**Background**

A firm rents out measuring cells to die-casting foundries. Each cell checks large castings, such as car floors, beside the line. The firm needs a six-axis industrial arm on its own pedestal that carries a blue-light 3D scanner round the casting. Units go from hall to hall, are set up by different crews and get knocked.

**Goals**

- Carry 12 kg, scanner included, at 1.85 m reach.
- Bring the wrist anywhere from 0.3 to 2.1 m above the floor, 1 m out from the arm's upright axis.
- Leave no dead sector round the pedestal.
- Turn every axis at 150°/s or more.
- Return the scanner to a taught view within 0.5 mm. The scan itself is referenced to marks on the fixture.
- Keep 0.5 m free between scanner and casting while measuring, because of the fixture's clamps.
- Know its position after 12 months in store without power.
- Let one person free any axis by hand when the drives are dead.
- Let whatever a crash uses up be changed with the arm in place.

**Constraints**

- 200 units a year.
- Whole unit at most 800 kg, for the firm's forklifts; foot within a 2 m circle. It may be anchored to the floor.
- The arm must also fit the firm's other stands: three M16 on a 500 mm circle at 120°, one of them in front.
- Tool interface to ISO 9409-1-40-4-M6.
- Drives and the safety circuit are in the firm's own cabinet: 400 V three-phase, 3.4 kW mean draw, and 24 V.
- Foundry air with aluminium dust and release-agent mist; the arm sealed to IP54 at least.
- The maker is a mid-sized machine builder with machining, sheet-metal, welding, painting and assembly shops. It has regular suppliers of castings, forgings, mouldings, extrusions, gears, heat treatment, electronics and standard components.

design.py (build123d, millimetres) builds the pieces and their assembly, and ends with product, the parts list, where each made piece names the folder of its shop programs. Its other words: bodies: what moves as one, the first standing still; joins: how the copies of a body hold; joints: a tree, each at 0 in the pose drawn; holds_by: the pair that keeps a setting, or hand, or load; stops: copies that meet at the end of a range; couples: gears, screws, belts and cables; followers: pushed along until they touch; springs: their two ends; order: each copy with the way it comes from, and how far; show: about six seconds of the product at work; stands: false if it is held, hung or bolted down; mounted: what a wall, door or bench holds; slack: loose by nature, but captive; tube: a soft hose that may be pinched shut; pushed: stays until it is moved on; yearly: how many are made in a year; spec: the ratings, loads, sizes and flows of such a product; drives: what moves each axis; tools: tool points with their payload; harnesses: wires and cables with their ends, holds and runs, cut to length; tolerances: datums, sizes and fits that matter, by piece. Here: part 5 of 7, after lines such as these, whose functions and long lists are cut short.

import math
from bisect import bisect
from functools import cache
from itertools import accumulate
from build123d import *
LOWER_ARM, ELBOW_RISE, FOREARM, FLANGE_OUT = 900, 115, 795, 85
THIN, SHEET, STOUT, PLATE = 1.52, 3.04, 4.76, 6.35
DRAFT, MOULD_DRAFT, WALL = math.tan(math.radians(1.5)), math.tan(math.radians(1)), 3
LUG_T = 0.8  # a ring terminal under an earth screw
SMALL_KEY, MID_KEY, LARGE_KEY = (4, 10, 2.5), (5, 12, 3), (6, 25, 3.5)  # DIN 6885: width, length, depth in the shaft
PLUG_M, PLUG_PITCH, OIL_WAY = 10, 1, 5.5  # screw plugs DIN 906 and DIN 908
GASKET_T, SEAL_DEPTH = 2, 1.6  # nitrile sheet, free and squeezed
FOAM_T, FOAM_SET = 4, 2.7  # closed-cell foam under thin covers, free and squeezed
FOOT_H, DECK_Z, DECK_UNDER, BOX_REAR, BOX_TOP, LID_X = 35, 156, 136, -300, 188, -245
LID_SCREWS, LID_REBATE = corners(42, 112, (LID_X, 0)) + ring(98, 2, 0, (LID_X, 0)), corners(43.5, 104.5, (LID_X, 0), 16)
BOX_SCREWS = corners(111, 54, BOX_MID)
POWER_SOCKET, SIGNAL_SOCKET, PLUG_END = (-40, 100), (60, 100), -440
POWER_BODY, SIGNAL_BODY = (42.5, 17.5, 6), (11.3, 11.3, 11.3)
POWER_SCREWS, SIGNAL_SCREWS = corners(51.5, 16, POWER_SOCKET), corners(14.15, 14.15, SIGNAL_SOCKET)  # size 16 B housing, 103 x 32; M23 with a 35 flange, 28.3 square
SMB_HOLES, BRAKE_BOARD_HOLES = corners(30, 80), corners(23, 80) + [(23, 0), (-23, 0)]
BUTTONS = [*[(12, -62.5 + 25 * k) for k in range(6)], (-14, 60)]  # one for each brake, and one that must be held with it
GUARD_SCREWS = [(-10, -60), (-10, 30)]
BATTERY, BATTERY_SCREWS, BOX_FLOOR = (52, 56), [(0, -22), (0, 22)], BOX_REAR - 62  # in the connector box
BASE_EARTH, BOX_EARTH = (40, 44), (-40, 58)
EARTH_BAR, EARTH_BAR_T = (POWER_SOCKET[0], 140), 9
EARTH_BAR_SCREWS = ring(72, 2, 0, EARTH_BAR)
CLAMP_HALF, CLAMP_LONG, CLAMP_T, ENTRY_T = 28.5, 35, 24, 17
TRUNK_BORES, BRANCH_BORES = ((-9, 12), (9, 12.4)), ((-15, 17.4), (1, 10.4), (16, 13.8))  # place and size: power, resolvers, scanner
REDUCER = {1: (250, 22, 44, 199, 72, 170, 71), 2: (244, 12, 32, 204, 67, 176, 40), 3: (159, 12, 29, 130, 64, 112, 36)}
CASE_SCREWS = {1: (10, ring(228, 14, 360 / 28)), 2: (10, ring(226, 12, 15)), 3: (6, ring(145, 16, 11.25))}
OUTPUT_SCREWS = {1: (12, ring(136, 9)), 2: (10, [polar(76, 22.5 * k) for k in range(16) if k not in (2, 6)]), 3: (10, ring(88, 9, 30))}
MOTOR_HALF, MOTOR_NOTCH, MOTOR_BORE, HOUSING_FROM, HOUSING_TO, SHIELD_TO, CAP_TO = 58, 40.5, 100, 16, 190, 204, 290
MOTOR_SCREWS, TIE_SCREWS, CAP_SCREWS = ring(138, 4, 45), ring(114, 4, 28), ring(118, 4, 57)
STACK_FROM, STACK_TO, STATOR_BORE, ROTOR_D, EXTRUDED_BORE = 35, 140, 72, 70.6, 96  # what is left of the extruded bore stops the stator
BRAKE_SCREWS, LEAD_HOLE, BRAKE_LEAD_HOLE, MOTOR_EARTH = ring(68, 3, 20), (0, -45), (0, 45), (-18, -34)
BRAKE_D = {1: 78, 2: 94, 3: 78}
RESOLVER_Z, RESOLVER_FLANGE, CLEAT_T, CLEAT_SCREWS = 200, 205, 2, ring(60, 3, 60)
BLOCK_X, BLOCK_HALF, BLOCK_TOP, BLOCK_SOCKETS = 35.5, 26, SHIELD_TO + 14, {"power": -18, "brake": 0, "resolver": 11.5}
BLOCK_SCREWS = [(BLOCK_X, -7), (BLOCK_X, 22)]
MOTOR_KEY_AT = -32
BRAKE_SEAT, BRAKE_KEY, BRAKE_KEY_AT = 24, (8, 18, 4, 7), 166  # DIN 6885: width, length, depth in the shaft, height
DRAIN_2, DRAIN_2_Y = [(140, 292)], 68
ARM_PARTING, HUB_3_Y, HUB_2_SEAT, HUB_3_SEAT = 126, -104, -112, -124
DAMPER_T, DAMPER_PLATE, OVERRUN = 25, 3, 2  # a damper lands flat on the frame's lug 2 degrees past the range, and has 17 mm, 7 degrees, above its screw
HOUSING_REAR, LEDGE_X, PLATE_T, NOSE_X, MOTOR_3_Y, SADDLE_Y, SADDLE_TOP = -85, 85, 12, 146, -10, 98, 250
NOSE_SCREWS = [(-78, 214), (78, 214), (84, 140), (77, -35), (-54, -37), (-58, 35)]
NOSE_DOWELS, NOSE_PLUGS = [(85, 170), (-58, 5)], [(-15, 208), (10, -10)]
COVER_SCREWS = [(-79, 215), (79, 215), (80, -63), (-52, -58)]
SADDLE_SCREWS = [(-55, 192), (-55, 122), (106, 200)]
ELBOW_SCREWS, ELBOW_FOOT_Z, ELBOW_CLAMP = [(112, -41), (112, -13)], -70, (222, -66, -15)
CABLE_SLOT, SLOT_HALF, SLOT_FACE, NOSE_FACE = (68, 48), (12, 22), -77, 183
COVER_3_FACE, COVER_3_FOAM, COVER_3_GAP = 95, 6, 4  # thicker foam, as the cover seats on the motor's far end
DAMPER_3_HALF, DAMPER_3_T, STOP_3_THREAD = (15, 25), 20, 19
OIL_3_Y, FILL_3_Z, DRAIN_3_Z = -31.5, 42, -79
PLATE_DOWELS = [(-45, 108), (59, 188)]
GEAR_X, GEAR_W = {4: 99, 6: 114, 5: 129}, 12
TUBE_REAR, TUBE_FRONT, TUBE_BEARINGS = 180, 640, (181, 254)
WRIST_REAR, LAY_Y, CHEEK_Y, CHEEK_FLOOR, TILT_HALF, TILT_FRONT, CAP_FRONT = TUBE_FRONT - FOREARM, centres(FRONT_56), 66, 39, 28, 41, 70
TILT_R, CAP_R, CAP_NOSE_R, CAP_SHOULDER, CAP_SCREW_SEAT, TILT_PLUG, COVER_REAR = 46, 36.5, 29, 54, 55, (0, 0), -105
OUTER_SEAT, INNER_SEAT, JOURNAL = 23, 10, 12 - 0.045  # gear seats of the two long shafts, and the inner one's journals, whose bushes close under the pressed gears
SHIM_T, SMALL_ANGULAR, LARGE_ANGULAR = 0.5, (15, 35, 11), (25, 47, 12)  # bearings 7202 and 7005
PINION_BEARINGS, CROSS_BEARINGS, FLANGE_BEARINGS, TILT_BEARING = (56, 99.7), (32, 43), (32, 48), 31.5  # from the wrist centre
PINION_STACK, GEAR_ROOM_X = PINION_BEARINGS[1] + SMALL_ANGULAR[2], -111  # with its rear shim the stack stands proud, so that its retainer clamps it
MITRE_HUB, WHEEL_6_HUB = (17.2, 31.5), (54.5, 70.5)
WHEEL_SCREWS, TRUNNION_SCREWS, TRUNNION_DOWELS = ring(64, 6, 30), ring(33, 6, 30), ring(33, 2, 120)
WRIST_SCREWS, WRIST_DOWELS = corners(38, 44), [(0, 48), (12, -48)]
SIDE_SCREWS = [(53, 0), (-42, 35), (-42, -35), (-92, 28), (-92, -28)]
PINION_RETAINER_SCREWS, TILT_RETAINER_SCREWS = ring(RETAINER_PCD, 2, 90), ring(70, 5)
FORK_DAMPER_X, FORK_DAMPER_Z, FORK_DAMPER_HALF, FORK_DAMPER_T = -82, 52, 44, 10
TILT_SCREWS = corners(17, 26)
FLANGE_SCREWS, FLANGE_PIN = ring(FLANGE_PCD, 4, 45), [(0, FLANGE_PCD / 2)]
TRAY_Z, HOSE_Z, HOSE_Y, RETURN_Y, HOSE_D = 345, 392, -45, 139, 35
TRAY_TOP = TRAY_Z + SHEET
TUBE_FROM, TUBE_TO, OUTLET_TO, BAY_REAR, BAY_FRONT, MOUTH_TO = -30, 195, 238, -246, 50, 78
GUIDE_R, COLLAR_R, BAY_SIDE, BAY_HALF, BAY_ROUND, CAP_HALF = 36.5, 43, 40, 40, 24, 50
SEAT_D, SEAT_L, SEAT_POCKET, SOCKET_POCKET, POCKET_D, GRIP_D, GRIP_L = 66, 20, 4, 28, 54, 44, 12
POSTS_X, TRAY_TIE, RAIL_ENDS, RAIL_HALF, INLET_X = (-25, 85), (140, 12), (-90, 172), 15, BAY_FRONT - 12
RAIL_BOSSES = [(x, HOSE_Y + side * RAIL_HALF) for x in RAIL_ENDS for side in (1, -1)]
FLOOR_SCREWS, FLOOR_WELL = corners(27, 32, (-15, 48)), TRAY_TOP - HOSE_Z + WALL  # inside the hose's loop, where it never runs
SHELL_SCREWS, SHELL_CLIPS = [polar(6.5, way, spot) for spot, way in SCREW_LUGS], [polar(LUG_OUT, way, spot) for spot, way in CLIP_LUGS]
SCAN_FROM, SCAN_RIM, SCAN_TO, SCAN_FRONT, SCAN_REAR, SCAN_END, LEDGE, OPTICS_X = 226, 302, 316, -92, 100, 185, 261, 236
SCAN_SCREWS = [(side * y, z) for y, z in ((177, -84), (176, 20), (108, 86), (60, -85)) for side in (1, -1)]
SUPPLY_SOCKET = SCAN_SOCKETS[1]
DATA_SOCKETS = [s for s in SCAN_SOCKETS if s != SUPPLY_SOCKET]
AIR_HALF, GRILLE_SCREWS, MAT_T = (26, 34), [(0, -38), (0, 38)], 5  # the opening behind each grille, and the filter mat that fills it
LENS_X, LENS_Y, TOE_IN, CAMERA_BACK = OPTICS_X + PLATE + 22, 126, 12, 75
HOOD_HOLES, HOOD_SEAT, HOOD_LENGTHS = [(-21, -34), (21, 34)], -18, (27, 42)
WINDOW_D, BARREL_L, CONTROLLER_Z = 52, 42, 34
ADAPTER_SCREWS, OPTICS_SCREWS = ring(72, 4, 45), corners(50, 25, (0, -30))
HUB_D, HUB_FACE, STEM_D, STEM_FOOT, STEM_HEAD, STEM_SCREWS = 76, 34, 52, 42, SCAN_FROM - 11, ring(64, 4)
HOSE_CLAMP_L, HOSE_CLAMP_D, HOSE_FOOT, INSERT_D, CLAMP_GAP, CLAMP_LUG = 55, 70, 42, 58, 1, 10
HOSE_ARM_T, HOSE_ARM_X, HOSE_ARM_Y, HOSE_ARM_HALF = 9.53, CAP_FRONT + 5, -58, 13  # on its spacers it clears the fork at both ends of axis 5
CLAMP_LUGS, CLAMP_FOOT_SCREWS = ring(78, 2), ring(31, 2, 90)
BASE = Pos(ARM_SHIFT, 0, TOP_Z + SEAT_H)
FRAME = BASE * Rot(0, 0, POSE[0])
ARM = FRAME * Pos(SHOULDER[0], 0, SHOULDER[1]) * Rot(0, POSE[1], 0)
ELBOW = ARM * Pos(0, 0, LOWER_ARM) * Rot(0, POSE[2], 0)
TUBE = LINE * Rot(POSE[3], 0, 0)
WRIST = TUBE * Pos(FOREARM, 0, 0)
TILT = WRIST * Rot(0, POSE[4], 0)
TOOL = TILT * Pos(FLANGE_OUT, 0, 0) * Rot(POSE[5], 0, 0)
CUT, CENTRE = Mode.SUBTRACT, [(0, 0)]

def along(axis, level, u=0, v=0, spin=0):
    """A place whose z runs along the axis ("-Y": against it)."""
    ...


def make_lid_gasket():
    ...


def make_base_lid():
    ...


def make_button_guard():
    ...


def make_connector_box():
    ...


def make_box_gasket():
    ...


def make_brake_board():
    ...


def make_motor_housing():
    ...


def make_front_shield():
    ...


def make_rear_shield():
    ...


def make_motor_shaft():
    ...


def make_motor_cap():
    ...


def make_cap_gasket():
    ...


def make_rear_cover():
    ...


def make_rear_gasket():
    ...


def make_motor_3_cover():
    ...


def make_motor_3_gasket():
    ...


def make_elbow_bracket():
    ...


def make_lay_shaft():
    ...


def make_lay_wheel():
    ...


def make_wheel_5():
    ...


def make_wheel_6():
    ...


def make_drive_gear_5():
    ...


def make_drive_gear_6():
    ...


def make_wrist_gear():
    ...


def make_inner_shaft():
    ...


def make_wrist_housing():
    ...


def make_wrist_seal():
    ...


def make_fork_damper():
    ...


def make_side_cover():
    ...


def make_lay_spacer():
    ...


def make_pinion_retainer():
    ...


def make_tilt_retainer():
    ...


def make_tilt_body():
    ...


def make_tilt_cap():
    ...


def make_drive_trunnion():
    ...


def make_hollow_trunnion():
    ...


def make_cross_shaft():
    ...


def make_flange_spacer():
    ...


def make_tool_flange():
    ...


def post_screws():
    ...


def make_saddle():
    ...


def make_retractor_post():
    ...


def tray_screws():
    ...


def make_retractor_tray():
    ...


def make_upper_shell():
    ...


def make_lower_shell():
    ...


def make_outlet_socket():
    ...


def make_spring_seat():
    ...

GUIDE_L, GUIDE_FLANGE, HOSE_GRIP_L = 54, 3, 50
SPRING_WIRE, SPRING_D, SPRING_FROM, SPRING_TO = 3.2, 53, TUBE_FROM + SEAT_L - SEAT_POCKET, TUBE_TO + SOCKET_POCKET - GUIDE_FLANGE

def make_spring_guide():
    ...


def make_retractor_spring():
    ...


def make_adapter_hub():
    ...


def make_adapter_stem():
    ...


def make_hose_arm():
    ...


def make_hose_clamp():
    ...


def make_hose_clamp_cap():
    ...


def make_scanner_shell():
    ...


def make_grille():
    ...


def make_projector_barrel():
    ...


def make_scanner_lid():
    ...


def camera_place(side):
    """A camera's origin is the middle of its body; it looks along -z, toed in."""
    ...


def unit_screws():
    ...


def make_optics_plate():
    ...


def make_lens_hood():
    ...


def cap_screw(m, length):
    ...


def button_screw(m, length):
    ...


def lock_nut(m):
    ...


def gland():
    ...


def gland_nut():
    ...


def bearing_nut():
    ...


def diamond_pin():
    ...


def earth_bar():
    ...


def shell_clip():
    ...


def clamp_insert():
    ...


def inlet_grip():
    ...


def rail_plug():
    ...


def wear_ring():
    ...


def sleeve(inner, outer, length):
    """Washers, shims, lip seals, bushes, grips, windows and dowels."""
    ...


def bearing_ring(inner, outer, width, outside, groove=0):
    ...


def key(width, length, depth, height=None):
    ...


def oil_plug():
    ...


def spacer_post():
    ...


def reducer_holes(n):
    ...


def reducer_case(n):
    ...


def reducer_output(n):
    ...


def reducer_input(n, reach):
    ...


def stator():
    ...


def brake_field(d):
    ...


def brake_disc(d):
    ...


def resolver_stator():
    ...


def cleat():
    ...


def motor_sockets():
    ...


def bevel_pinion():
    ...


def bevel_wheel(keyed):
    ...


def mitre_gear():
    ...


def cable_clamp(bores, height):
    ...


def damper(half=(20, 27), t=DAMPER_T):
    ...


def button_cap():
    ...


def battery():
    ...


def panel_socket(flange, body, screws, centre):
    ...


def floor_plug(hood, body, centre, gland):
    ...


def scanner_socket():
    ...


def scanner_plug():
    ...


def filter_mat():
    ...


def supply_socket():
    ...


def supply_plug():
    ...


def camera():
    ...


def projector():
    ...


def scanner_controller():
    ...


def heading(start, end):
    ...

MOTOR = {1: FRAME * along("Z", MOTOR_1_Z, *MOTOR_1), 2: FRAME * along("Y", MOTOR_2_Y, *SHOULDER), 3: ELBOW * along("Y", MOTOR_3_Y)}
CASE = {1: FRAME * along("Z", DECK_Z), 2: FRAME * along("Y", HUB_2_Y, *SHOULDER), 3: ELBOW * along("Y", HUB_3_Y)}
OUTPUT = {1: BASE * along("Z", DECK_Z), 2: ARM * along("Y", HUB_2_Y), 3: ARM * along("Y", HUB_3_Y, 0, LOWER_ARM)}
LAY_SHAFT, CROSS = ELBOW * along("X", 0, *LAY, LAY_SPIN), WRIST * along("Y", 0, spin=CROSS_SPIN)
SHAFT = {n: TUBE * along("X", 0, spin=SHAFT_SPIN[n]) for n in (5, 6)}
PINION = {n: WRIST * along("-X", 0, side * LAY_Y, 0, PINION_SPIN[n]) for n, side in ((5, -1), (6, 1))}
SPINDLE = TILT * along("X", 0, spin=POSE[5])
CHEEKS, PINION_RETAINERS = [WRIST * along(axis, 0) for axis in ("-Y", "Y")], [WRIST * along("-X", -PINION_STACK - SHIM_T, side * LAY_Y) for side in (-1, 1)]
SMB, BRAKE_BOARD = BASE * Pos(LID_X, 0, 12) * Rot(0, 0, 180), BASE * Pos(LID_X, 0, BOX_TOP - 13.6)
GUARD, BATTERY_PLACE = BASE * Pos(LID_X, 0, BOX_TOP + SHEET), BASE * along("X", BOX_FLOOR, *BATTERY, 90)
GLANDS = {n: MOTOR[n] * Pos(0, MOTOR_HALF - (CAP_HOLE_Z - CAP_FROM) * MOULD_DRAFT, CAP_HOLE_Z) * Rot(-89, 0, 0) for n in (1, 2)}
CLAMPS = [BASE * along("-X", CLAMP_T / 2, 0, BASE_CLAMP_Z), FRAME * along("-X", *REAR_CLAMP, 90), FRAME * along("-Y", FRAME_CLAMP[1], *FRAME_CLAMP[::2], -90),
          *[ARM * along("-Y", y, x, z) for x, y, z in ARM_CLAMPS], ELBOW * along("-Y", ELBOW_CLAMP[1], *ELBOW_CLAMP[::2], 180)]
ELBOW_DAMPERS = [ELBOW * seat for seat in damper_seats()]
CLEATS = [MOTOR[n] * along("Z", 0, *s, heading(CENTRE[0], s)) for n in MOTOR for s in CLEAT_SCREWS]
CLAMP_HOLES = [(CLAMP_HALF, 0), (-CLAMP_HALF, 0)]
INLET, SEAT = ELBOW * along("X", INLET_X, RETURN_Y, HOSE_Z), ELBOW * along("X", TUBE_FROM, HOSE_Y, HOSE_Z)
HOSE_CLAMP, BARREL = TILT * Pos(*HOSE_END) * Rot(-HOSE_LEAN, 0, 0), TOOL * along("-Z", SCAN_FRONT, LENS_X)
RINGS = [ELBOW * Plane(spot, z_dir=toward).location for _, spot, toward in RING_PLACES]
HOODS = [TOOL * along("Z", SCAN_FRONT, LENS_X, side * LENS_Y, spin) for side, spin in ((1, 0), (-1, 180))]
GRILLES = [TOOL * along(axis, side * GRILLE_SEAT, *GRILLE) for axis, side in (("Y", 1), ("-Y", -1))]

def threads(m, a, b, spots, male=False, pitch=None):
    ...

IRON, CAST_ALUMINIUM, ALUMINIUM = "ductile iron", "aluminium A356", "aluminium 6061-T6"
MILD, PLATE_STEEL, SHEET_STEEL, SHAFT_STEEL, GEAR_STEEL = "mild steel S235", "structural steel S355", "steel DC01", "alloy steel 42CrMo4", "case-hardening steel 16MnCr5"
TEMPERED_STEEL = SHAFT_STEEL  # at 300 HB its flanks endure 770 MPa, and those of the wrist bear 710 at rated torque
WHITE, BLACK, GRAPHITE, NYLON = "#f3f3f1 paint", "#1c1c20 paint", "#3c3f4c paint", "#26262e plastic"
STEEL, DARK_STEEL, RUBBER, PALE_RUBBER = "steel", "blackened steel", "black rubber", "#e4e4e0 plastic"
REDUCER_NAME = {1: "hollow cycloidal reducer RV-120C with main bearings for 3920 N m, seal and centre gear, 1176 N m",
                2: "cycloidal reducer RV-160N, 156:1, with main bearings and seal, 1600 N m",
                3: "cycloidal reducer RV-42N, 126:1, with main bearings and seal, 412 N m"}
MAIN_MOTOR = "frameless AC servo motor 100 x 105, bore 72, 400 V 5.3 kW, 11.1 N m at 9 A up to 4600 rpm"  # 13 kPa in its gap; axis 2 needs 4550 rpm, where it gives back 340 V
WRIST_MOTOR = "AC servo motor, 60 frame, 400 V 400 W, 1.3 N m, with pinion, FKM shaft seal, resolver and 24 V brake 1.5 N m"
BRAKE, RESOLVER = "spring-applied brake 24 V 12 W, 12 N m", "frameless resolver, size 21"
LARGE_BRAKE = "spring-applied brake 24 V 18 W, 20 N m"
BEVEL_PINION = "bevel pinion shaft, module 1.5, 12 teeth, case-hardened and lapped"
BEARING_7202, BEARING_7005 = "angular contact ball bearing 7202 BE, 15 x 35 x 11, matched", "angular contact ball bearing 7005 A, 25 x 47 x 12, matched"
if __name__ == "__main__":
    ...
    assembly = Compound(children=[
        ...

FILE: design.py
        SHAFT[5] * Pos(OUTER_SEAT / 2, 0, GEAR_X[5] + GEAR_W / 2) * key(*SMALL_KEY),  # Key-1
        SHAFT[5] * Pos(OUTER_SEAT / 2, 0, 651) * key(*SMALL_KEY),  # Key-2
        SHAFT[5] * Pos(0, 0, GEAR_X[5]) * make_wheel_5(),  # Wheel 5-1
        SHAFT[5] * Pos(0, 0, 645) * make_drive_gear_5(),  # Drive gear 5-1
        SHAFT[5] * Pos(0, 0, 138.5) * sleeve(JOURNAL, 16, 3),  # Inner shaft seal-1
        SHAFT[5] * Pos(0, 0, 126.5) * sleeve(12.01, 16, 12),  # Shaft bush-1
        SHAFT[6] * make_inner_shaft(),  # Inner shaft-1
        SHAFT[5] * Pos(0, 0, 645.5) * sleeve(12.01, 16, 12),  # Shaft bush-2
        SHAFT[6] * Pos(INNER_SEAT / 2, 0, GEAR_X[6] + GEAR_W / 2) * key(*SMALL_KEY),  # Key-3
        SHAFT[6] * Pos(INNER_SEAT / 2, 0, 668) * key(*SMALL_KEY),  # Key-4
        SHAFT[6] * Pos(0, 0, GEAR_X[6]) * make_wheel_6(),  # Wheel 6-1
        SHAFT[6] * along("-Z", 675) * make_drive_gear_6(),  # Drive gear 6-1
        LAY_SHAFT * make_lay_shaft(),  # Lay shaft-1
        LAY_SHAFT * Pos(7.5, 0, GEAR_X[4] + GEAR_W / 2) * key(*SMALL_KEY),  # Key-5
        LAY_SHAFT * Pos(0, 0, GEAR_X[4]) * make_lay_wheel(),  # Lay wheel-1
        *[ELBOW * along("X", NOSE_X + 24, *s) * cap_screw(8, 40) for s in NOSE_SCREWS],  # Nose screw
        *[ELBOW * along("X", NOSE_FACE - 1, *s) * oil_plug() for s in NOSE_PLUGS],  # Oil plug
        CASE[3] * reducer_case(3),  # Reducer 3 case-1
        OUTPUT[3] * reducer_output(3),  # Reducer 3 output-1
        *[CASE[3] * along("-Z", REDUCER[3][1], *s) * cap_screw(6, 30) for s in CASE_SCREWS[3][1]],  # Case 3 screw
        *[place * damper(DAMPER_3_HALF, DAMPER_3_T) for place in ELBOW_DAMPERS],  # Elbow damper
        *[place * Pos(0, 0, DAMPER_PLATE) * button_screw(8, 20) for place in ELBOW_DAMPERS],  # Damper screw
        ELBOW * make_elbow_bracket(),  # Elbow bracket-1
        *[ELBOW * along("-Z", ELBOW_FOOT_Z - STOUT, *s) * button_screw(6, 16) for s in ELBOW_SCREWS],  # Tray screw
        CLAMPS[6] * cable_clamp(BRANCH_BORES, CLAMP_T),  # Cable clamp-6
        *[CLAMPS[6] * along("Z", CLAMP_T, *s) * cap_screw(5, 40) for s in CLAMP_HOLES],  # Elbow clamp screw
        *[CLAMPS[6] * along("-Z", -STOUT, *s) * lock_nut(5) for s in CLAMP_HOLES],  # Lock nut M5
        *[ARM * Pos(0, 0, LOWER_ARM) * along("-Y", HUB_3_SEAT + 3, *s) * cap_screw(10, 30) for s in OUTPUT_SCREWS[3][1]],  # Output 3 screw
        MOTOR[3] * make_front_shield(),  # Front shield-3
        MOTOR[3] * Pos(0, 0, -5) * sleeve(25, 40, 7),  # Motor seal-3
        MOTOR[3] * Pos(0, 0, 4) * sleeve(42, 51.5, 1),  # Wave washer-3
        MOTOR[3] * Pos(0, 0, 5) * bearing_ring(25, 52, 15, False),  # Drive end bearing inner ring-3
        MOTOR[3] * Pos(0, 0, 5) * bearing_ring(25, 52, 15, True),  # Drive end bearing outer ring-3
        MOTOR[3] * make_motor_shaft(),  # Motor shaft-3
        MOTOR[3] * Pos(0, 0, STACK_FROM) * sleeve(30, ROTOR_D, STACK_TO - STACK_FROM),  # Magnet rotor-3
        MOTOR[3] * make_motor_housing(),  # Motor housing-3
        MOTOR[3] * stator(),  # Stator-3
        *[MOTOR[3] * along("-Z", 5, *s) * cap_screw(4, 20) for s in TIE_SCREWS],  # Shield screw
        MOTOR[3] * brake_field(BRAKE_D[3]),  # Brake magnet-2
        MOTOR[3] * brake_disc(BRAKE_D[3]),  # Brake disc-2
        MOTOR[3] * Pos(BRAKE_SEAT / 2, 0, BRAKE_KEY_AT) * key(*BRAKE_KEY),  # Brake key-3
        MOTOR[3] * Pos(0, 0, HOUSING_TO - 4) * bearing_ring(20, 42, 12, False),  # Rear bearing inner ring-3
        MOTOR[3] * Pos(0, 0, HOUSING_TO - 4) * bearing_ring(20, 42, 12, True),  # Rear bearing outer ring-3
        MOTOR[3] * make_rear_shield(),  # Rear shield-3
        *[MOTOR[3] * along("Z", SHIELD_TO - 4.5, *s) * cap_screw(4, 20) for s in TIE_SCREWS + BRAKE_SCREWS],  # Shield screw
        MOTOR[3] * resolver_stator(),  # Resolver stator-3
        MOTOR[3] * Pos(0, 0, RESOLVER_Z) * sleeve(12, 32.4, 16),  # Resolver rotor-3
        *[MOTOR[3] * along("Z", SHIELD_TO + LUG_T, *s) * cap_screw(4, 10) for s in [MOTOR_EARTH]],  # Motor earth screw
        MOTOR[3] * motor_sockets(),  # Motor sockets-3
        *[MOTOR[3] * along("Z", BLOCK_TOP - 4, *s) * cap_screw(3, 16) for s in BLOCK_SCREWS],  # Block screw
        MOTOR[3] * Pos(11, 0, MOTOR_KEY_AT) * key(*LARGE_KEY),  # Motor key-3
        MOTOR[3] * reducer_input(3, 75),  # Reducer 3 input gear-1
        *[MOTOR[3] * along("Z", HOUSING_FROM, *s) * cap_screw(8, 30) for s in MOTOR_SCREWS],  # Motor screw
        WRIST * make_wrist_housing(),  # Wrist housing-1
        WRIST * along("X", FORK_DAMPER_X - FORK_DAMPER_T / 2, 0, FORK_DAMPER_Z) * make_fork_damper(),  # Fork damper-1
        PINION[5] * bevel_pinion(),  # Bevel pinion-1
        *[PINION[5] * Pos(0, 0, z) * sleeve(29, 34.8, SHIM_T) for z in (PINION_BEARINGS[0] - SHIM_T, PINION_STACK)],  # Pinion shim
        *[PINION[5] * Pos(0, 0, z) * bearing_ring(*SMALL_ANGULAR, False) for z in PINION_BEARINGS],  # Pinion bearing inner ring
        *[PINION[5] * Pos(0, 0, z) * bearing_ring(*SMALL_ANGULAR, True) for z in PINION_BEARINGS],  # Pinion bearing outer ring
        PINION[5] * make_lay_spacer(),  # Lay spacer-1
        PINION[5] * Pos(0, 0, PINION_STACK) * bearing_nut(),  # Bearing nut-1
        PINION[5] * Pos(6, 0, 135) * key(*SMALL_KEY),  # Key-6
        PINION[6] * bevel_pinion(),  # Bevel pinion-2
        *[PINION[6] * Pos(0, 0, z) * sleeve(29, 34.8, SHIM_T) for z in (PINION_BEARINGS[0] - SHIM_T, PINION_STACK)],  # Pinion shim
        *[PINION[6] * Pos(0, 0, z) * bearing_ring(*SMALL_ANGULAR, False) for z in PINION_BEARINGS],  # Pinion bearing inner ring
        *[PINION[6] * Pos(0, 0, z) * bearing_ring(*SMALL_ANGULAR, True) for z in PINION_BEARINGS],  # Pinion bearing outer ring
        PINION[6] * make_lay_spacer(),  # Lay spacer-2
        PINION[6] * Pos(0, 0, PINION_STACK) * bearing_nut(),  # Bearing nut-2
        PINION[6] * Pos(6, 0, 135) * key(*SMALL_KEY),  # Key-7
        *[place * make_pinion_retainer() for place in PINION_RETAINERS],  # Pinion retainer
        *[place * along("Z", STOUT, *s) * cap_screw(4, 12) for place in PINION_RETAINERS for s in PINION_RETAINER_SCREWS],  # Retainer screw
        PINION[5] * along("-Z", 150) * make_wrist_gear(),  # Wrist gear-1
        PINION[6] * Pos(0, 0, 120) * make_wrist_gear(),  # Wrist gear-2
        TILT * make_tilt_body(),  # Tilt body-1
        *[TILT * along("Z", TILT_R - 5, *s) * oil_plug() for s in [TILT_PLUG]],  # Oil plug
        TILT * along("-Y", 0) * make_drive_trunnion(),  # Drive trunnion-1
        *[cheek * Pos(0, 0, TILT_BEARING) * bearing_ring(45, 58, 7, False) for cheek in CHEEKS],  # Tilt bearing inner ring
        *[cheek * Pos(0, 0, TILT_BEARING) * bearing_ring(45, 58, 7, True) for cheek in CHEEKS],  # Tilt bearing outer ring
        *[cheek * Pos(0, 0, CHEEK_FLOOR - SHIM_T) * sleeve(53, 57.8, SHIM_T) for cheek in CHEEKS],  # Tilt shim
        *[cheek * Pos(0, 0, CHEEK_FLOOR) * make_tilt_retainer() for cheek in CHEEKS],  # Tilt retainer
        *[cheek * along("Z", CHEEK_FLOOR + SHEET, *s) * cap_screw(4, 10) for cheek in CHEEKS for s in TILT_RETAINER_SCREWS],  # Keeper screw
        TILT * along("-Y", -LAY_Y) * bevel_wheel(False),  # Bevel wheel 5-1
        *[TILT * along("-Y", -LAY_Y - 17, *s) * cap_screw(5, 40) for s in TRUNNION_SCREWS],  # Trunnion screw
        *[TILT * along("Y", -LAY_Y - 17, *s) * sleeve(0, 6, 40) for s in TRUNNION_DOWELS],  # Trunnion dowel
        TILT * along("Y", 0) * make_hollow_trunnion(),  # Hollow trunnion-1
        *[CROSS * Pos(0, 0, z) * bearing_ring(*SMALL_ANGULAR, False) for z in CROSS_BEARINGS],  # Cross bearing inner ring
        *[CROSS * Pos(0, 0, z) * bearing_ring(*SMALL_ANGULAR, True) for z in CROSS_BEARINGS],  # Cross bearing outer ring
        CROSS * make_cross_shaft(),  # Cross shaft-1
        CROSS * Pos(8.5, 0, sum(MITRE_HUB) / 2) * key(*MID_KEY),  # Wrist key-1
        CROSS * Pos(7, 0, sum(WHEEL_6_HUB) / 2) * key(*MID_KEY),  # Wrist key-2
        *[CROSS * Pos(0, 0, z) * sleeve(15.1, 21, SHIM_T) for z in (MITRE_HUB[1], WHEEL_6_HUB[0] - SHIM_T)],  # Mesh shim
        CROSS * mitre_gear(),  # Mitre gear-1
        CROSS * Pos(0, 0, LAY_Y) * bevel_wheel(True),  # Bevel wheel 6-1
        CROSS * Pos(0, 0, WHEEL_6_HUB[1]) * sleeve(5.3, 22, 2),  # End washer-1
        CROSS * Pos(0, 0, WHEEL_6_HUB[1] + 2) * cap_screw(5, 12),  # Shaft end screw-1
        TILT * along("X", 0) * make_tilt_cap(),  # Tilt cap-1
        TILT * along("X", CAP_FRONT - 8) * sleeve(30, 50, 7),  # Flange seal-1
        SPINDLE * make_tool_flange(),  # Tool flange-1
        *[SPINDLE * Pos(0, 0, z) * bearing_ring(*LARGE_ANGULAR, False) for z in FLANGE_BEARINGS],  # Flange bearing inner ring
        *[SPINDLE * Pos(0, 0, z) * bearing_ring(*LARGE_ANGULAR, True) for z in FLANGE_BEARINGS],  # Flange bearing outer ring
        SPINDLE * make_flange_spacer(),  # Flange spacer-1
        SPINDLE * Pos(0, 0, MITRE_HUB[1]) * sleeve(17.1, 31, SHIM_T),  # Mitre shim-1
        SPINDLE * Pos(8.5, 0, sum(MITRE_HUB) / 2) * key(*MID_KEY),  # Wrist key-3
        SPINDLE * mitre_gear(),  # Mitre gear-2
        SPINDLE * along("-Z", MITRE_HUB[0]) * sleeve(5.3, 22, 2),  # End washer-2
        SPINDLE * along("-Z", MITRE_HUB[0] - 2) * cap_screw(5, 12),  # Shaft end screw-2
        *[TILT * along("X", CAP_SCREW_SEAT, *s) * sleeve(4.3, 8, HOSE_ARM_X - CAP_SCREW_SEAT) for s in TILT_SCREWS],  # Arm spacer
        TILT * make_hose_arm(),  # Hose arm-1
        *[TILT * along("X", HOSE_ARM_X + HOSE_ARM_T, *s) * cap_screw(4, 50) for s in TILT_SCREWS],  # Tilt cap screw
        WRIST * along("Y", CHEEK_Y) * make_side_cover(),  # Side cover-1
        *[WRIST * along("Y", (CHEEK_Y + 4), *s) * cap_screw(4, 10) for s in SIDE_SCREWS],  # Side cover screw
        WRIST * along("-Y", -CHEEK_Y) * make_side_cover(),  # Side cover-2
        *[WRIST * along("-Y", -(CHEEK_Y + 4), *s) * cap_screw(4, 10) for s in SIDE_SCREWS],  # Side cover screw
        WRIST * along("-X", WRIST_REAR + SEAL_DEPTH) * make_wrist_seal(),  # Wrist seal-1
        TUBE * along("X", TUBE_FRONT - 8, *WRIST_DOWELS[0]) * sleeve(0, 6, 16),  # Dowel-2
        TUBE * along("X", TUBE_FRONT - 8, *WRIST_DOWELS[1], heading(*WRIST_DOWELS)) * diamond_pin(),  # Diamond pin-2
        *[TUBE * along("-X", TUBE_FRONT - 16, *s) * cap_screw(8, 30) for s in WRIST_SCREWS],  # Wrist screw
        BASE * Pos(0, 0, BOX_TOP - FOAM_SET) * make_lid_gasket(),  # Lid gasket-1
        BASE * Pos(0, 0, BOX_TOP) * make_base_lid(),  # Base lid-1
        *[BASE * Pos(LID_X + x, y, BOX_TOP) * button_cap() for x, y in BUTTONS],  # Button cap
        *[BRAKE_BOARD * Pos(*s, 1.6) * spacer_post() for s in BRAKE_BOARD_HOLES],  # Board spacer
        *[BRAKE_BOARD * along("Z", 13.6 + SHEET, *s) * button_screw(3, 8) for s in BRAKE_BOARD_HOLES],  # Lid board screw
        BRAKE_BOARD * make_brake_board(),  # Brake board-1
        *[BRAKE_BOARD * along("-Z", 0, *s) * cap_screw(3, 6) for s in BRAKE_BOARD_HOLES],  # Board screw
        *[BASE * along("Z", BOX_TOP + SHEET, *s) * button_screw(5, 10) for s in LID_SCREWS],  # Cover screw
        GUARD * make_button_guard(),  # Button guard-1
        *[GUARD * along("Z", PLATE, *s) * button_screw(5, 10) for s in GUARD_SCREWS],  # Cover screw
        *[BASE * along("-X", BOX_REAR - LUG_T, *s) * cap_screw(5, 12) for s in [BASE_EARTH]],  # Base earth screw
        BASE * along("X", BOX_REAR - GASKET_T) * make_box_gasket(),  # Box gasket-1

        BASE * make_connector_box(),  # Connector box-1
        BASE * earth_bar(),  # Earth bar-1
        *[BASE * along("X", BOX_FLOOR + EARTH_BAR_T, *s) * cap_screw(4, 16) for s in EARTH_BAR_SCREWS],  # Earth bar screw
        BASE * panel_socket((56.5, 21.5), POWER_BODY, POWER_SCREWS, POWER_SOCKET),  # Power socket-1
        BASE * panel_socket((17.5, 17.5), SIGNAL_BODY, SIGNAL_SCREWS, SIGNAL_SOCKET),  # Signal socket-1
        *[BASE * along("-X", BOX_REAR - 74, *s) * cap_screw(4, 10) for s in POWER_SCREWS + SIGNAL_SCREWS],  # End screw
        BASE * along("X", BOX_FLOOR - 1.5 + LUG_T, *BOX_EARTH) * cap_screw(5, 8),  # Box earth screw-1
        BATTERY_PLACE * battery(),  # Backup battery-1
        *[BATTERY_PLACE * along("-Z", -8, *s) * button_screw(3, 12) for s in BATTERY_SCREWS],  # Battery screw
        *[BASE * along("-X", BOX_REAR - 42, *s) * cap_screw(6, 50) for s in BOX_SCREWS],  # Box screw
        MOTOR[1] * make_motor_cap(),  # Motor cap-1
        MOTOR[1] * Pos(0, 0, SHIELD_TO) * make_cap_gasket(),  # Cap gasket-1
        GLANDS[1] * gland(),  # Cable gland-1
        GLANDS[1] * along("-Z", -WALL) * gland_nut(),  # Gland nut-1
        *[MOTOR[1] * along("Z", CAP_TO - 2, *s) * cap_screw(4, 90) for s in CAP_SCREWS],  # Motor cap screw
        MOTOR[2] * make_motor_cap(),  # Motor cap-2
        MOTOR[2] * Pos(0, 0, SHIELD_TO) * make_cap_gasket(),  # Cap gasket-2
        GLANDS[2] * gland(),  # Cable gland-2
        GLANDS[2] * along("-Z", -WALL) * gland_nut(),  # Gland nut-2
        *[MOTOR[2] * along("Z", CAP_TO - 2, *s) * cap_screw(4, 90) for s in CAP_SCREWS],  # Motor cap screw
        ELBOW * along("Y", COVER_3_FACE) * make_motor_3_gasket(),  # Motor 3 gasket-1
        ELBOW * make_motor_3_cover(),  # Motor 3 cover-1
        *[MOTOR[3] * along("Z", SHIELD_TO + WALL, *s) * cap_screw(4, 10) for s in CAP_SCREWS],  # End screw
        ELBOW * along("X", HOUSING_REAR - GASKET_T) * make_rear_gasket(),  # Rear gasket-1
        ELBOW * make_rear_cover(),  # Rear cover-1
        *[ELBOW * along("-X", HOUSING_REAR - 10, *s) * cap_screw(5, 20) for s in COVER_SCREWS],  # Rear cover screw
        BASE * floor_plug((46, 21, 9), POWER_BODY, POWER_SOCKET, 32),  # Power plug-1
        BASE * floor_plug((14, 14, 13), SIGNAL_BODY, SIGNAL_SOCKET, 19),  # Signal plug-1
        ELBOW * make_saddle(),  # Saddle-1
        *[ELBOW * Pos(x, 0, SADDLE_TOP) * make_retractor_post() for x in POSTS_X],  # Retractor post
        *[ELBOW * along("Z", SADDLE_TOP + SHEET, *s) * button_screw(6, 16) for s in post_screws()],  # Tray screw
        *[ELBOW * along("-Z", SADDLE_TOP - SHEET, *s) * lock_nut(6) for s in post_screws()],  # Lock nut M6
        ELBOW * Pos(0, 0, TRAY_Z) * make_retractor_tray(),  # Retractor tray-1
        *[ELBOW * along("Z", TRAY_TOP, *s) * button_screw(6, 16) for s in tray_screws()],  # Tray screw
        *[ELBOW * along("-Z", TRAY_Z - SHEET, *s) * lock_nut(6) for s in tray_screws()],  # Lock nut M6
        *[ELBOW * along("Y", (SADDLE_Y + SHEET), *s) * button_screw(6, 12) for s in SADDLE_SCREWS],  # Bracket screw
        *[ELBOW * along("-Y", -(SADDLE_Y + SHEET), *s) * button_screw(6, 12) for s in SADDLE_SCREWS],  # Bracket screw
        ELBOW * Pos(0, 0, HOSE_Z) * make_lower_shell(),  # Lower shell-1
        *[ELBOW * Pos(*s, HOSE_Z + FLOOR_WELL) * sleeve(5.3, 10, 1) for s in FLOOR_SCREWS],  # Shell washer
        *[ELBOW * along("Z", HOSE_Z + FLOOR_WELL + 1, *s) * cap_screw(5, 16) for s in FLOOR_SCREWS],  # Retractor screw
        *[ELBOW * along("-Z", TRAY_Z, *s) * lock_nut(5) for s in FLOOR_SCREWS],  # Lock nut M5
        INLET * inlet_grip(),  # Inlet grip-1
        ELBOW * along("X", TUBE_TO, HOSE_Y, HOSE_Z) * make_outlet_socket(),  # Outlet socket-1
        SEAT * make_spring_seat(),  # Spring seat-1
        SEAT * Pos(0, 0, GRIP_L - HOSE_GRIP_L) * sleeve(HOSE_D, POCKET_D, HOSE_GRIP_L),  # Hose grip-1
        ELBOW * along("X", TUBE_TO + SOCKET_POCKET, HOSE_Y, HOSE_Z) * make_spring_guide(),  # Spring guide-1
        ELBOW * along("X", SPRING_FROM, HOSE_Y, HOSE_Z) * make_retractor_spring(),  # Retractor spring-1
        ELBOW * Pos(0, 0, HOSE_Z) * make_upper_shell(),  # Upper shell-1
        *[ELBOW * Pos(*s, HOSE_Z) * shell_clip() for s in SHELL_CLIPS],  # Shell clip
        *[ELBOW * Pos(*s, HOSE_Z + COLLAR_R + 5) * rail_plug() for s in RAIL_BOSSES],  # Rail plug
        *[ELBOW * along("Z", HOSE_Z + WALL, *s) * cap_screw(4, 12) for s in SHELL_SCREWS],  # Seam screw
        *[ELBOW * along("-Z", HOSE_Z - WALL, *s) * lock_nut(4) for s in SHELL_SCREWS],  # Lock nut M4
        TOOL * along("X", -8, *FLANGE_PIN[0]) * sleeve(0, 6, 16),  # Dowel-3
        TOOL * along("X", 0) * make_adapter_hub(),  # Adapter hub-1
        *[TOOL * along("X", 10, *s) * cap_screw(6, 20) for s in FLANGE_SCREWS],  # Flange screw
        TOOL * make_scanner_shell(),  # Scanner shell-1
        *[TOOL * along("-X", LEDGE, *s) * scanner_socket() for s in DATA_SOCKETS],  # Scanner socket
        TOOL * along("-X", LEDGE, *SUPPLY_SOCKET) * supply_socket(),  # Supply socket-1
        TOOL * along("X", OPTICS_X) * make_optics_plate(),  # Optics plate-1
        *[TOOL * along("X", OPTICS_X + PLATE, *s) * cap_screw(4, 16) for s in OPTICS_SCREWS],  # Optics screw
        *[TOOL * camera_place(side) * camera() for side in (1, -1)],  # Camera
        TOOL * Pos(LENS_X, 0, 0) * projector(),  # Projector-1
        TOOL * Pos(LENS_X, 0, 0) * scanner_controller(),  # Scanner controller-1
        *[TOOL * along("X", LENS_X - 18, *s) * cap_screw(4, 10) for s in unit_screws()],  # End screw
        HOODS[0] * make_lens_hood(),  # Lens hood-1
        HOODS[0] * Pos(0, 0, HOOD_SEAT) * sleeve(0, 51.8, 2),  # Lens window-1
        *[HOODS[0] * along("-Z", -WALL, *s) * cap_screw(4, 10) for s in HOOD_HOLES],  # End screw
        HOODS[1] * make_lens_hood(),  # Lens hood-2
        HOODS[1] * Pos(0, 0, HOOD_SEAT) * sleeve(0, 51.8, 2),  # Lens window-2
        *[HOODS[1] * along("-Z", -WALL, *s) * cap_screw(4, 10) for s in HOOD_HOLES],  # End screw
        BARREL * make_projector_barrel(),  # Projector barrel-1
        BARREL * Pos(0, 0, BARREL_L - 4) * sleeve(0, 51.8, 2),  # Lens window-3
        *[place * make_grille() for place in GRILLES],  # Grille
        *[place * filter_mat() for place in GRILLES],  # Filter mat
        *[place * Pos(*s, THIN) * button_screw(3, 6) for place in GRILLES for s in GRILLE_SCREWS],  # Grille screw
        TOOL * make_scanner_lid(),  # Scanner lid-1
        *[TOOL * along("X", SCAN_RIM + 7.5, *s) * cap_screw(4, 16) for s in SCAN_SCREWS],  # Scanner lid screw
        HOSE_CLAMP * make_hose_clamp(),  # Hose clamp-1
        *[HOSE_CLAMP * along("X", HOSE_FOOT + HOSE_ARM_T, *s) * button_screw(6, 20) for s in CLAMP_FOOT_SCREWS],  # Hose clamp screw
        HOSE_CLAMP * clamp_insert(),  # Clamp insert-1
        HOSE_CLAMP * make_hose_clamp_cap(),  # Hose clamp cap-1
        *[HOSE_CLAMP * along("-X", -CLAMP_LUG, *s) * cap_screw(5, 20) for s in CLAMP_LUGS],  # Clamp cap screw
        *[place * wear_ring() for place in RINGS],  # Wear ring
        TOOL * along("X", 0) * make_adapter_stem(),  # Adapter stem-1
        *[TOOL * along("-X", STEM_HEAD, *s) * cap_screw(6, 20) for s in ADAPTER_SCREWS],  # Adapter screw
        *[TOOL * along("X", STEM_FOOT, *s) * cap_screw(6, 20) for s in STEM_SCREWS],  # Stem screw
        *[TOOL * along("-X", LEDGE, *s) * scanner_plug() for s in DATA_SOCKETS],  # Scanner plug
        TOOL * along("-X", LEDGE, *SUPPLY_SOCKET) * supply_plug(),  # Supply plug-1
        FRAME * along("Y", DRAIN_2_Y, *DRAIN_2[0]) * oil_plug(),  # Oil plug-9
        ELBOW * along("-Z", DRAIN_3_Z, 0, OIL_3_Y) * oil_plug(),  # Oil plug-10
        ELBOW * along("-X", HOUSING_REAR, OIL_3_Y, FILL_3_Z) * oil_plug(),  # Oil plug-11
        ELBOW * along("X", LEDGE_X - 8, *PLATE_DOWELS[0]) * sleeve(0, 6, 16),  # Dowel-4
        ELBOW * along("X", LEDGE_X - 8, *PLATE_DOWELS[1], heading(*PLATE_DOWELS)) * diamond_pin(),  # Diamond pin-3
        *[place * cleat() for place in CLEATS],  # Resolver cleat
        *[place * Pos(0, 0, RESOLVER_FLANGE + CLEAT_T) * cap_screw(3, 10) for place in CLEATS],  # Cleat screw
    ])

product = {
    "name": "Six-axis industrial robot arm with 3D scanner",
    "yearly": 200,  # arms dressed as measuring units
    "pieces": {
        "Foot plate": {"folder": "foot_plate", "material": MILD, "finish": WHITE},
        "Column": {"folder": "column", "material": MILD, "finish": WHITE},
        "Gusset": {"folder": "gusset", "material": MILD, "finish": WHITE},
        "Top plate": {"folder": "top_plate", "material": MILD, "finish": WHITE},
        "Spare pad": {"folder": "spare_pad", "material": MILD, "finish": "#8f8a4c paint"},
        "Front seat": {"folder": "front_seat", "material": MILD, "finish": BLACK},
        "Foot seat": {"folder": "foot_seat", "material": MILD, "finish": BLACK},
        "Guide bushing": {"folder": "guide_bushing", "material": SHAFT_STEEL, "finish": DARK_STEEL},
        "Frame": {"folder": "frame", "material": IRON, "finish": WHITE},
        "Cable tube": {"folder": "cable_tube", "material": SHAFT_STEEL, "finish": DARK_STEEL},
        "Centre bearing inner ring": {"bought": "ball bearing 61814, 70 x 90 x 10", "finish": STEEL, "grams": 50},
        "Centre bearing outer ring": {"bought": "ball bearing 61814, 70 x 90 x 10", "finish": STEEL, "grams": 90},
        "Centre wave washer": {"bought": "bearing preload wave washer 81 x 89.5, 5 free, 2 fitted at 300 N", "finish": STEEL, "grams": 7},
        "Reducer 1 centre gear": {"bought": REDUCER_NAME[1], "finish": STEEL, "grams": 4200},
        "Reducer 1 case": {"bought": REDUCER_NAME[1], "finish": WHITE, "grams": 7500},
        "Reducer 1 output": {"bought": REDUCER_NAME[1], "finish": STEEL, "grams": 12000, "threads": threads(OUTPUT_SCREWS[1][0], 0, 18, reducer_holes(1))},
        "Cable tube seal": {"bought": "radial lip seal 65 x 80 x 8", "finish": RUBBER, "grams": 25, "material": "rubber FKM"},
        "Case 1 screw": {"bought": "ISO4762 M10x40", "finish": WHITE},
        "Stop pin": {"folder": "stop_pin", "material": PLATE_STEEL, "finish": "zinc steel"},
        "Stop pivot": {"bought": "hardened pull dowel ISO 8735, 12 m6 x 60, tapped M6", "finish": STEEL, "grams": 50, "threads": threads(6, 60, 48, CENTRE)},
        "Base": {"folder": "base", "material": IRON, "finish": WHITE},
        "Drain plug": {"bought": "taper screw plug DIN 906 M10 x 1", "finish": DARK_STEEL, "grams": 4, "threads": threads(PLUG_M, 0, -8, CENTRE, True, PLUG_PITCH)},
        "Output 1 screw": {"bought": "ISO4762 M12x35"},
        "Rating plate": {"bought": "self-adhesive aluminium rating plate 113 x 60", "finish": "#dcdcda paint", "grams": 9},
        "Bottom gasket": {"folder": "bottom_gasket", "material": "foam", "finish": RUBBER},
        "Bottom cover": {"folder": "bottom_cover", "material": SHEET_STEEL, "finish": BLACK},
        "Drain valve": {"bought": "silicone umbrella drain for an 8 hole", "finish": RUBBER, "grams": 0.7, "material": "silicone"},
        "Cable post": {"folder": "cable_post", "material": MILD, "finish": "zinc steel"},
        "Post screw": {"bought": "ISO7380 M5x8"},
        "Lock nut M5": {"bought": "ISO7040 M5"},
        "Trunk clamp": {"bought": "hinged twin cable clamp 12 / 12, polyamide", "finish": "#e8e8e4 plastic", "grams": 30},
        "Trunk clamp screw": {"bought": "ISO4762 M5x30"},
        "Long clamp screw": {"bought": "ISO4762 M5x35"},
        "Board spacer": {"bought": "hexagon spacer M3 x 12, tapped through", "finish": "brass", "grams": 2, "threads": threads(3, 0, 12, CENTRE)},
        "Board screw": {"bought": "ISO4762 M3x6"},
        "Resolver board": {"folder": "resolver_board", "material": "FR4", "finish": "green plastic"},
        "Backup battery": {"bought": "lithium backup battery 3.6 V 2.6 Ah with protection, in its holder", "finish": "#3a3f8a plastic", "grams": 35, "threads": threads(3, 0, 6, BATTERY_SCREWS)},
        "Battery screw": {"bought": "ISO7380 M3x12"},
        "Cover screw": {"bought": "ISO7380 M5x10"},
        "Base washer": {"bought": "ISO7089 M16"},
        "Base screw": {"bought": "ISO4762 M16x60", "finish": DARK_STEEL},
        "Front shield": {"folder": "front_shield", "material": ALUMINIUM, "finish": WHITE},
        "Motor seal": {"bought": "radial lip seal 25 x 40 x 7", "finish": RUBBER, "grams": 9, "material": "rubber FKM"},
        "Wave washer": {"bought": "bearing preload wave washer 42 x 51.5, 2.5 free, 1 fitted", "finish": STEEL, "grams": 2},
        "Drive end bearing inner ring": {"bought": "BEARING 6205"},
        "Drive end bearing outer ring": {"bought": "BEARING 6205"},
        "Motor shaft": {"folder": "motor_shaft", "material": SHAFT_STEEL, "finish": STEEL},
        "Magnet rotor": {"bought": MAIN_MOTOR, "finish": DARK_STEEL, "grams": 2400},
        "Motor housing": {"folder": "motor_housing", "material": "aluminium 6063-T6", "finish": WHITE},
        "Stator": {"bought": MAIN_MOTOR, "finish": "copper", "grams": 3100},
        "Shield screw": {"bought": "ISO4762 M4x20"},
        "Brake magnet": {"bought": BRAKE, "finish": DARK_STEEL, "grams": 750, "threads": threads(4, HOUSING_TO - 4, HOUSING_TO - 13, BRAKE_SCREWS)},
        "Brake disc": {"bought": BRAKE, "finish": STEEL, "grams": 120},
        "Brake key": {"bought": "parallel key DIN 6885 A 8 x 7 x 18", "finish": STEEL, "grams": 7},
        "Large brake magnet": {"bought": LARGE_BRAKE, "finish": DARK_STEEL, "grams": 1100, "threads": threads(4, HOUSING_TO - 4, HOUSING_TO - 13, BRAKE_SCREWS)},
        "Large brake disc": {"bought": LARGE_BRAKE, "finish": STEEL, "grams": 160},
        "Rear bearing inner ring": {"bought": "BEARING 6004"},
        "Rear bearing outer ring": {"bought": "BEARING 6004"},
        "Rear shield": {"folder": "rear_shield", "material": ALUMINIUM, "finish": WHITE},
        "Resolver stator": {"bought": RESOLVER, "finish": "copper", "grams": 130},
        "Resolver rotor": {"bought": RESOLVER, "finish": STEEL, "grams": 70},
        "Resolver cleat": {"bought": "servo mounting cleat 11 for M3", "finish": STEEL, "grams": 2},
        "Cleat screw": {"bought": "ISO4762 M3x10"},
        "Motor earth screw": {"bought": "ISO4762 M4x10"},
        "Motor sockets": {"bought": "socket block with crimp contacts: Mega-Fit 2x2 (600 V 23 A), Micro-Fit 2x1 and 2x4", "finish": "#e0d8c0 plastic", "grams": 16},
        "Block screw": {"bought": "ISO4762 M3x16"},
        "Motor key": {"bought": "parallel key DIN 6885 A 6 x 6 x 25", "finish": STEEL, "grams": 7},
        "Motor pinion": {"folder": "motor_pinion", "material": GEAR_STEEL, "finish": STEEL},
        "Motor screw": {"bought": "ISO4762 M8x30"},
        "Reducer 2 case": {"bought": REDUCER_NAME[2], "finish": WHITE, "grams": 7000},
        "Reducer 2 output": {"bought": REDUCER_NAME[2], "finish": STEEL, "grams": 10400, "threads": threads(OUTPUT_SCREWS[2][0], 0, 18, reducer_holes(2))},
        "Case 2 screw": {"bought": "ISO4762 M10x40", "finish": WHITE},
        "Clamp screw": {"bought": "ISO4762 M5x30"},
        "Cable clamp": {"bought": "hinged triple cable clamp 17 / 10 / 14, polyamide", "finish": "#e8e8e4 plastic", "grams": 26},
        "Cable hood": {"folder": "cable_hood", "material": CAST_ALUMINIUM, "finish": WHITE},
        "Hood gasket": {"folder": "hood_gasket", "material": "foam", "finish": PALE_RUBBER},
        "Hood screw": {"bought": "ISO4762 M5x20", "finish": WHITE},
        "Hood cable entry": {"bought": "split cable entry frame IP65 with gasket and slit inserts for 13 cables, polyamide", "finish": "#e8e8e4 plastic", "grams": 30},
        "Entry screw": {"bought": "ISO4762 M5x25"},
        "Oil plug": {"bought": "screw plug DIN 908 M10 x 1 with sealing ring", "finish": DARK_STEEL, "grams": 7, "threads": threads(PLUG_M, 0, -8, CENTRE, True, PLUG_PITCH)},
        "Reducer 2 input gear": {"bought": REDUCER_NAME[2], "finish": STEEL, "grams": 600},
        "Lower arm": {"folder": "lower_arm", "material": IRON, "finish": WHITE},
        "Output 2 screw": {"bought": "ISO4762 M10x35", "finish": WHITE},
        "Arm earth screw": {"bought": "ISO7380 M8x8"},
        "Damper": {"bought": "polyurethane buffer 54 x 40 x 25, 92 Shore A, bonded to a steel plate", "finish": RUBBER, "grams": 100, "material": "TPU"},
        "Damper screw": {"bought": "ISO7380 M8x20"},
        "Arm housing": {"folder": "arm_housing", "material": CAST_ALUMINIUM, "finish": WHITE},
        "Elbow cable entry": {"bought": "split cable entry frame IP65 with gasket and slit inserts for 8 cables, polyamide", "finish": "#e8e8e4 plastic", "grams": 32},
        "Motor plate": {"folder": "motor_plate", "material": ALUMINIUM, "finish": "aluminium"},
        "Lay bearing inner ring": {"bought": "BEARING 6001"},
        "Lay bearing outer ring": {"bought": "BEARING 6001"},
        "Lay wave washer": {"bought": "multi-turn bearing preload wave washer 22 x 27.5, 5 free, 2 fitted at 60 N", "finish": STEEL, "grams": 1.5},
        "Wrist motor": {"bought": WRIST_MOTOR, "finish": BLACK, "grams": 1500},
        "Motor 4 rotor": {"bought": WRIST_MOTOR, "finish": STEEL, "grams": 500},
        "Motor 5 rotor": {"bought": WRIST_MOTOR, "finish": STEEL, "grams": 500},
        "Motor 6 rotor": {"bought": WRIST_MOTOR, "finish": STEEL, "grams": 500},
        "Motor O-ring": {"bought": "ORING 45x2.5", "material": "rubber FKM"},
        "Wrist motor screw": {"bought": "ISO4762 M5x16"},
        "Motor plate screw": {"bought": "ISO4762 M5x12"},
        "Dowel": {"bought": "ISO2338 6x16"},
        "Diamond pin": {"bought": "diamond locating pin 6 x 16, shank p6, head 5.96, hardened", "finish": STEEL, "grams": 3},
        "Nose": {"folder": "nose", "material": CAST_ALUMINIUM, "finish": WHITE},
        "Tube bearing inner ring": {"bought": "angular contact ball bearing 71916, 80 x 110 x 16", "finish": STEEL, "grams": 130},
        "Tube bearing outer ring": {"bought": "angular contact ball bearing 71916, 80 x 110 x 16", "finish": STEEL, "grams": 240},
        "Tube seal": {"bought": "radial lip seal 90 x 120 x 12", "finish": RUBBER, "grams": 75, "material": "rubber FKM"},
        "Tube": {"folder": "tube", "material": IRON, "finish": WHITE},
        "Shaft bearing inner ring": {"bought": "BEARING 6005"},
        "Shaft bearing outer ring": {"bought": "BEARING 6005"},
        "Preload shim": {"bought": "peelable shim ring 80 x 88 x 2, peeled to 0.03 over the measured gap", "finish": STEEL, "grams": 8},
        "Tube wheel": {"folder": "tube_wheel", "material": TEMPERED_STEEL, "finish": STEEL},
        "Outer shaft seal": {"bought": "radial lip seal 25 x 47 x 7", "finish": RUBBER, "grams": 14, "material": "rubber FKM"},
        "Inner shaft seal": {"bought": "radial lip seal 12 x 16 x 3", "finish": RUBBER, "grams": 0.5, "material": "rubber FKM"},
        "Wheel screw": {"bought": "ISO4762 M6x30"},
        "Outer shaft": {"folder": "outer_shaft", "material": SHAFT_STEEL, "finish": STEEL},
        "Key": {"bought": "parallel key DIN 6885 A 4 x 4 x 10", "finish": STEEL, "grams": 1},
        "Wheel 5": {"folder": "wheel_5", "material": TEMPERED_STEEL, "finish": STEEL},
        "Drive gear 5": {"folder": "drive_gear_5", "material": TEMPERED_STEEL, "finish": STEEL},
        "Shaft bush": {"bought": "sintered bronze bush 12 x 16 x 12", "finish": "bronze", "grams": 7},
        "Inner shaft": {"folder": "inner_shaft", "material": SHAFT_STEEL, "finish": STEEL},
        "Wheel 6": {"folder": "wheel_6", "material": TEMPERED_STEEL, "finish": STEEL},
        "Drive gear 6": {"folder": "drive_gear_6", "material": TEMPERED_STEEL, "finish": STEEL},
        "Lay shaft": {"folder": "lay_shaft", "material": TEMPERED_STEEL, "finish": STEEL},
        "Lay wheel": {"folder": "lay_wheel", "material": TEMPERED_STEEL, "finish": STEEL},
        "Nose screw": {"bought": "ISO4762 M8x40"},
        "Blanking screw": {"bought": "ISO7380 M6x12"},
        "Reducer 3 case": {"bought": REDUCER_NAME[3], "finish": WHITE, "grams": 2600},
        "Reducer 3 output": {"bought": REDUCER_NAME[3], "finish": STEEL, "grams": 3700, "threads": threads(OUTPUT_SCREWS[3][0], 0, 18, reducer_holes(3))},
        "Case 3 screw": {"bought": "ISO4762 M6x30", "finish": WHITE},
        "Elbow damper": {"bought": "polyurethane buffer 50 x 30 x 20, 92 Shore A, bonded to a steel plate", "finish": PALE_RUBBER, "grams": 60, "material": "TPU"},
        "Elbow bracket": {"folder": "elbow_bracket", "material": MILD, "finish": WHITE},
        "Tray screw": {"bought": "ISO7380 M6x16"},
        "Elbow clamp screw": {"bought": "ISO4762 M5x40"},
        "Output 3 screw": {"bought": "ISO4762 M10x30", "finish": WHITE},
        "Reducer 3 input gear": {"bought": REDUCER_NAME[3], "finish": STEEL, "grams": 350},
        "Wrist housing": {"folder": "wrist_housing", "material": IRON, "finish": WHITE},
        "Fork damper": {"folder": "fork_damper", "material": "rubber NBR", "finish": RUBBER},
        "Bevel pinion": {"bought": BEVEL_PINION, "finish": STEEL, "grams": 160, "threads": threads(SMALL_ANGULAR[0], PINION_STACK, 120, CENTRE, True, 1) + threads(5, 150, 141, CENTRE)},
        "Pinion shim": {"bought": "slit peelable shim ring 29 x 35 x 1; the front one sets the mesh, the rear one the retainer's grip", "finish": STEEL, "grams": 1},
        "Mesh shim": {"bought": "peelable shim ring 15 x 21 x 1, peeled to set the mesh", "finish": STEEL, "grams": 0.7},
        "Pinion bearing inner ring": {"bought": BEARING_7202, "finish": STEEL, "grams": 15},
        "Pinion bearing outer ring": {"bought": BEARING_7202, "finish": STEEL, "grams": 30},
        "Bearing nut": {"bought": "self-locking slotted nut M15 x 1", "finish": STEEL, "grams": 15, "threads": threads(SMALL_ANGULAR[0], 0, 8.5, CENTRE, pitch=1)},
        "Pinion retainer": {"folder": "pinion_retainer", "material": PLATE_STEEL, "finish": STEEL},
        "Retainer screw": {"bought": "ISO4762 M4x12"},
        "Lay spacer": {"folder": "lay_spacer", "material": SHAFT_STEEL, "finish": STEEL},
        "Keeper screw": {"bought": "ISO4762 M4x10"},
        "Wrist gear": {"folder": "wrist_gear", "material": TEMPERED_STEEL, "finish": STEEL},
        "Tilt body": {"folder": "tilt_body", "material": SHAFT_STEEL, "finish": WHITE},
        "Drive trunnion": {"folder": "drive_trunnion", "material": SHAFT_STEEL, "finish": STEEL},
        "Tilt bearing inner ring": {"bought": "sealed ball bearing 61809-2RS, 45 x 58 x 7", "finish": STEEL, "grams": 14},
        "Tilt bearing outer ring": {"bought": "sealed ball bearing 61809-2RS, 45 x 58 x 7", "finish": STEEL, "grams": 26},
        "Tilt shim": {"bought": "peelable shim ring 53 x 58 x 1, peeled to set mesh and preload", "finish": STEEL, "grams": 1.6},
        "Tilt retainer": {"folder": "tilt_retainer", "material": SHEET_STEEL, "finish": STEEL},
        "Bevel wheel 5": {"bought": "bevel wheel, module 1.5, 60 teeth, case-hardened and lapped, with bolt and dowel holes in its soft hub", "finish": STEEL, "grams": 500},
        "Trunnion dowel": {"bought": "ISO2338 6x40"},
        "Trunnion screw": {"bought": "ISO4762 M5x40"},
        "Hollow trunnion": {"folder": "hollow_trunnion", "material": SHAFT_STEEL, "finish": STEEL},
        "Cross bearing inner ring": {"bought": BEARING_7202, "finish": STEEL, "grams": 15},
        "Cross bearing outer ring": {"bought": BEARING_7202, "finish": STEEL, "grams": 30},
        "Cross shaft": {"folder": "cross_shaft", "material": SHAFT_STEEL, "finish": STEEL},
        "Wrist key": {"bought": "parallel key DIN 6885 A 5 x 5 x 12", "finish": STEEL, "grams": 2},
        "Mitre shim": {"bought": "peelable shim ring 17 x 31 x 1, peeled to set the mesh", "finish": STEEL, "grams": 2},
        "Flange bearing inner ring": {"bought": BEARING_7005, "finish": STEEL, "grams": 28},
        "Flange bearing outer ring": {"bought": BEARING_7005, "finish": STEEL, "grams": 47},
        "Mitre gear": {"bought": "mitre gear, module 2.5, 18 teeth, case-hardened and lapped, bore 17 with keyway", "finish": STEEL, "grams": 90},
        "Bevel wheel 6": {"bought": "bevel wheel, module 1.5, 60 teeth, case-hardened and lapped, bore 14 with keyway", "finish": STEEL, "grams": 380},
        "Tilt cap": {"folder": "tilt_cap", "material": SHAFT_STEEL, "finish": WHITE},
        "Flange seal": {"bought": "radial lip seal 30 x 50 x 7", "finish": RUBBER, "grams": 14, "material": "rubber FKM"},
        "Tool flange": {"folder": "tool_flange", "material": SHAFT_STEEL, "finish": STEEL},
        "Flange spacer": {"folder": "flange_spacer", "material": SHAFT_STEEL, "finish": STEEL},
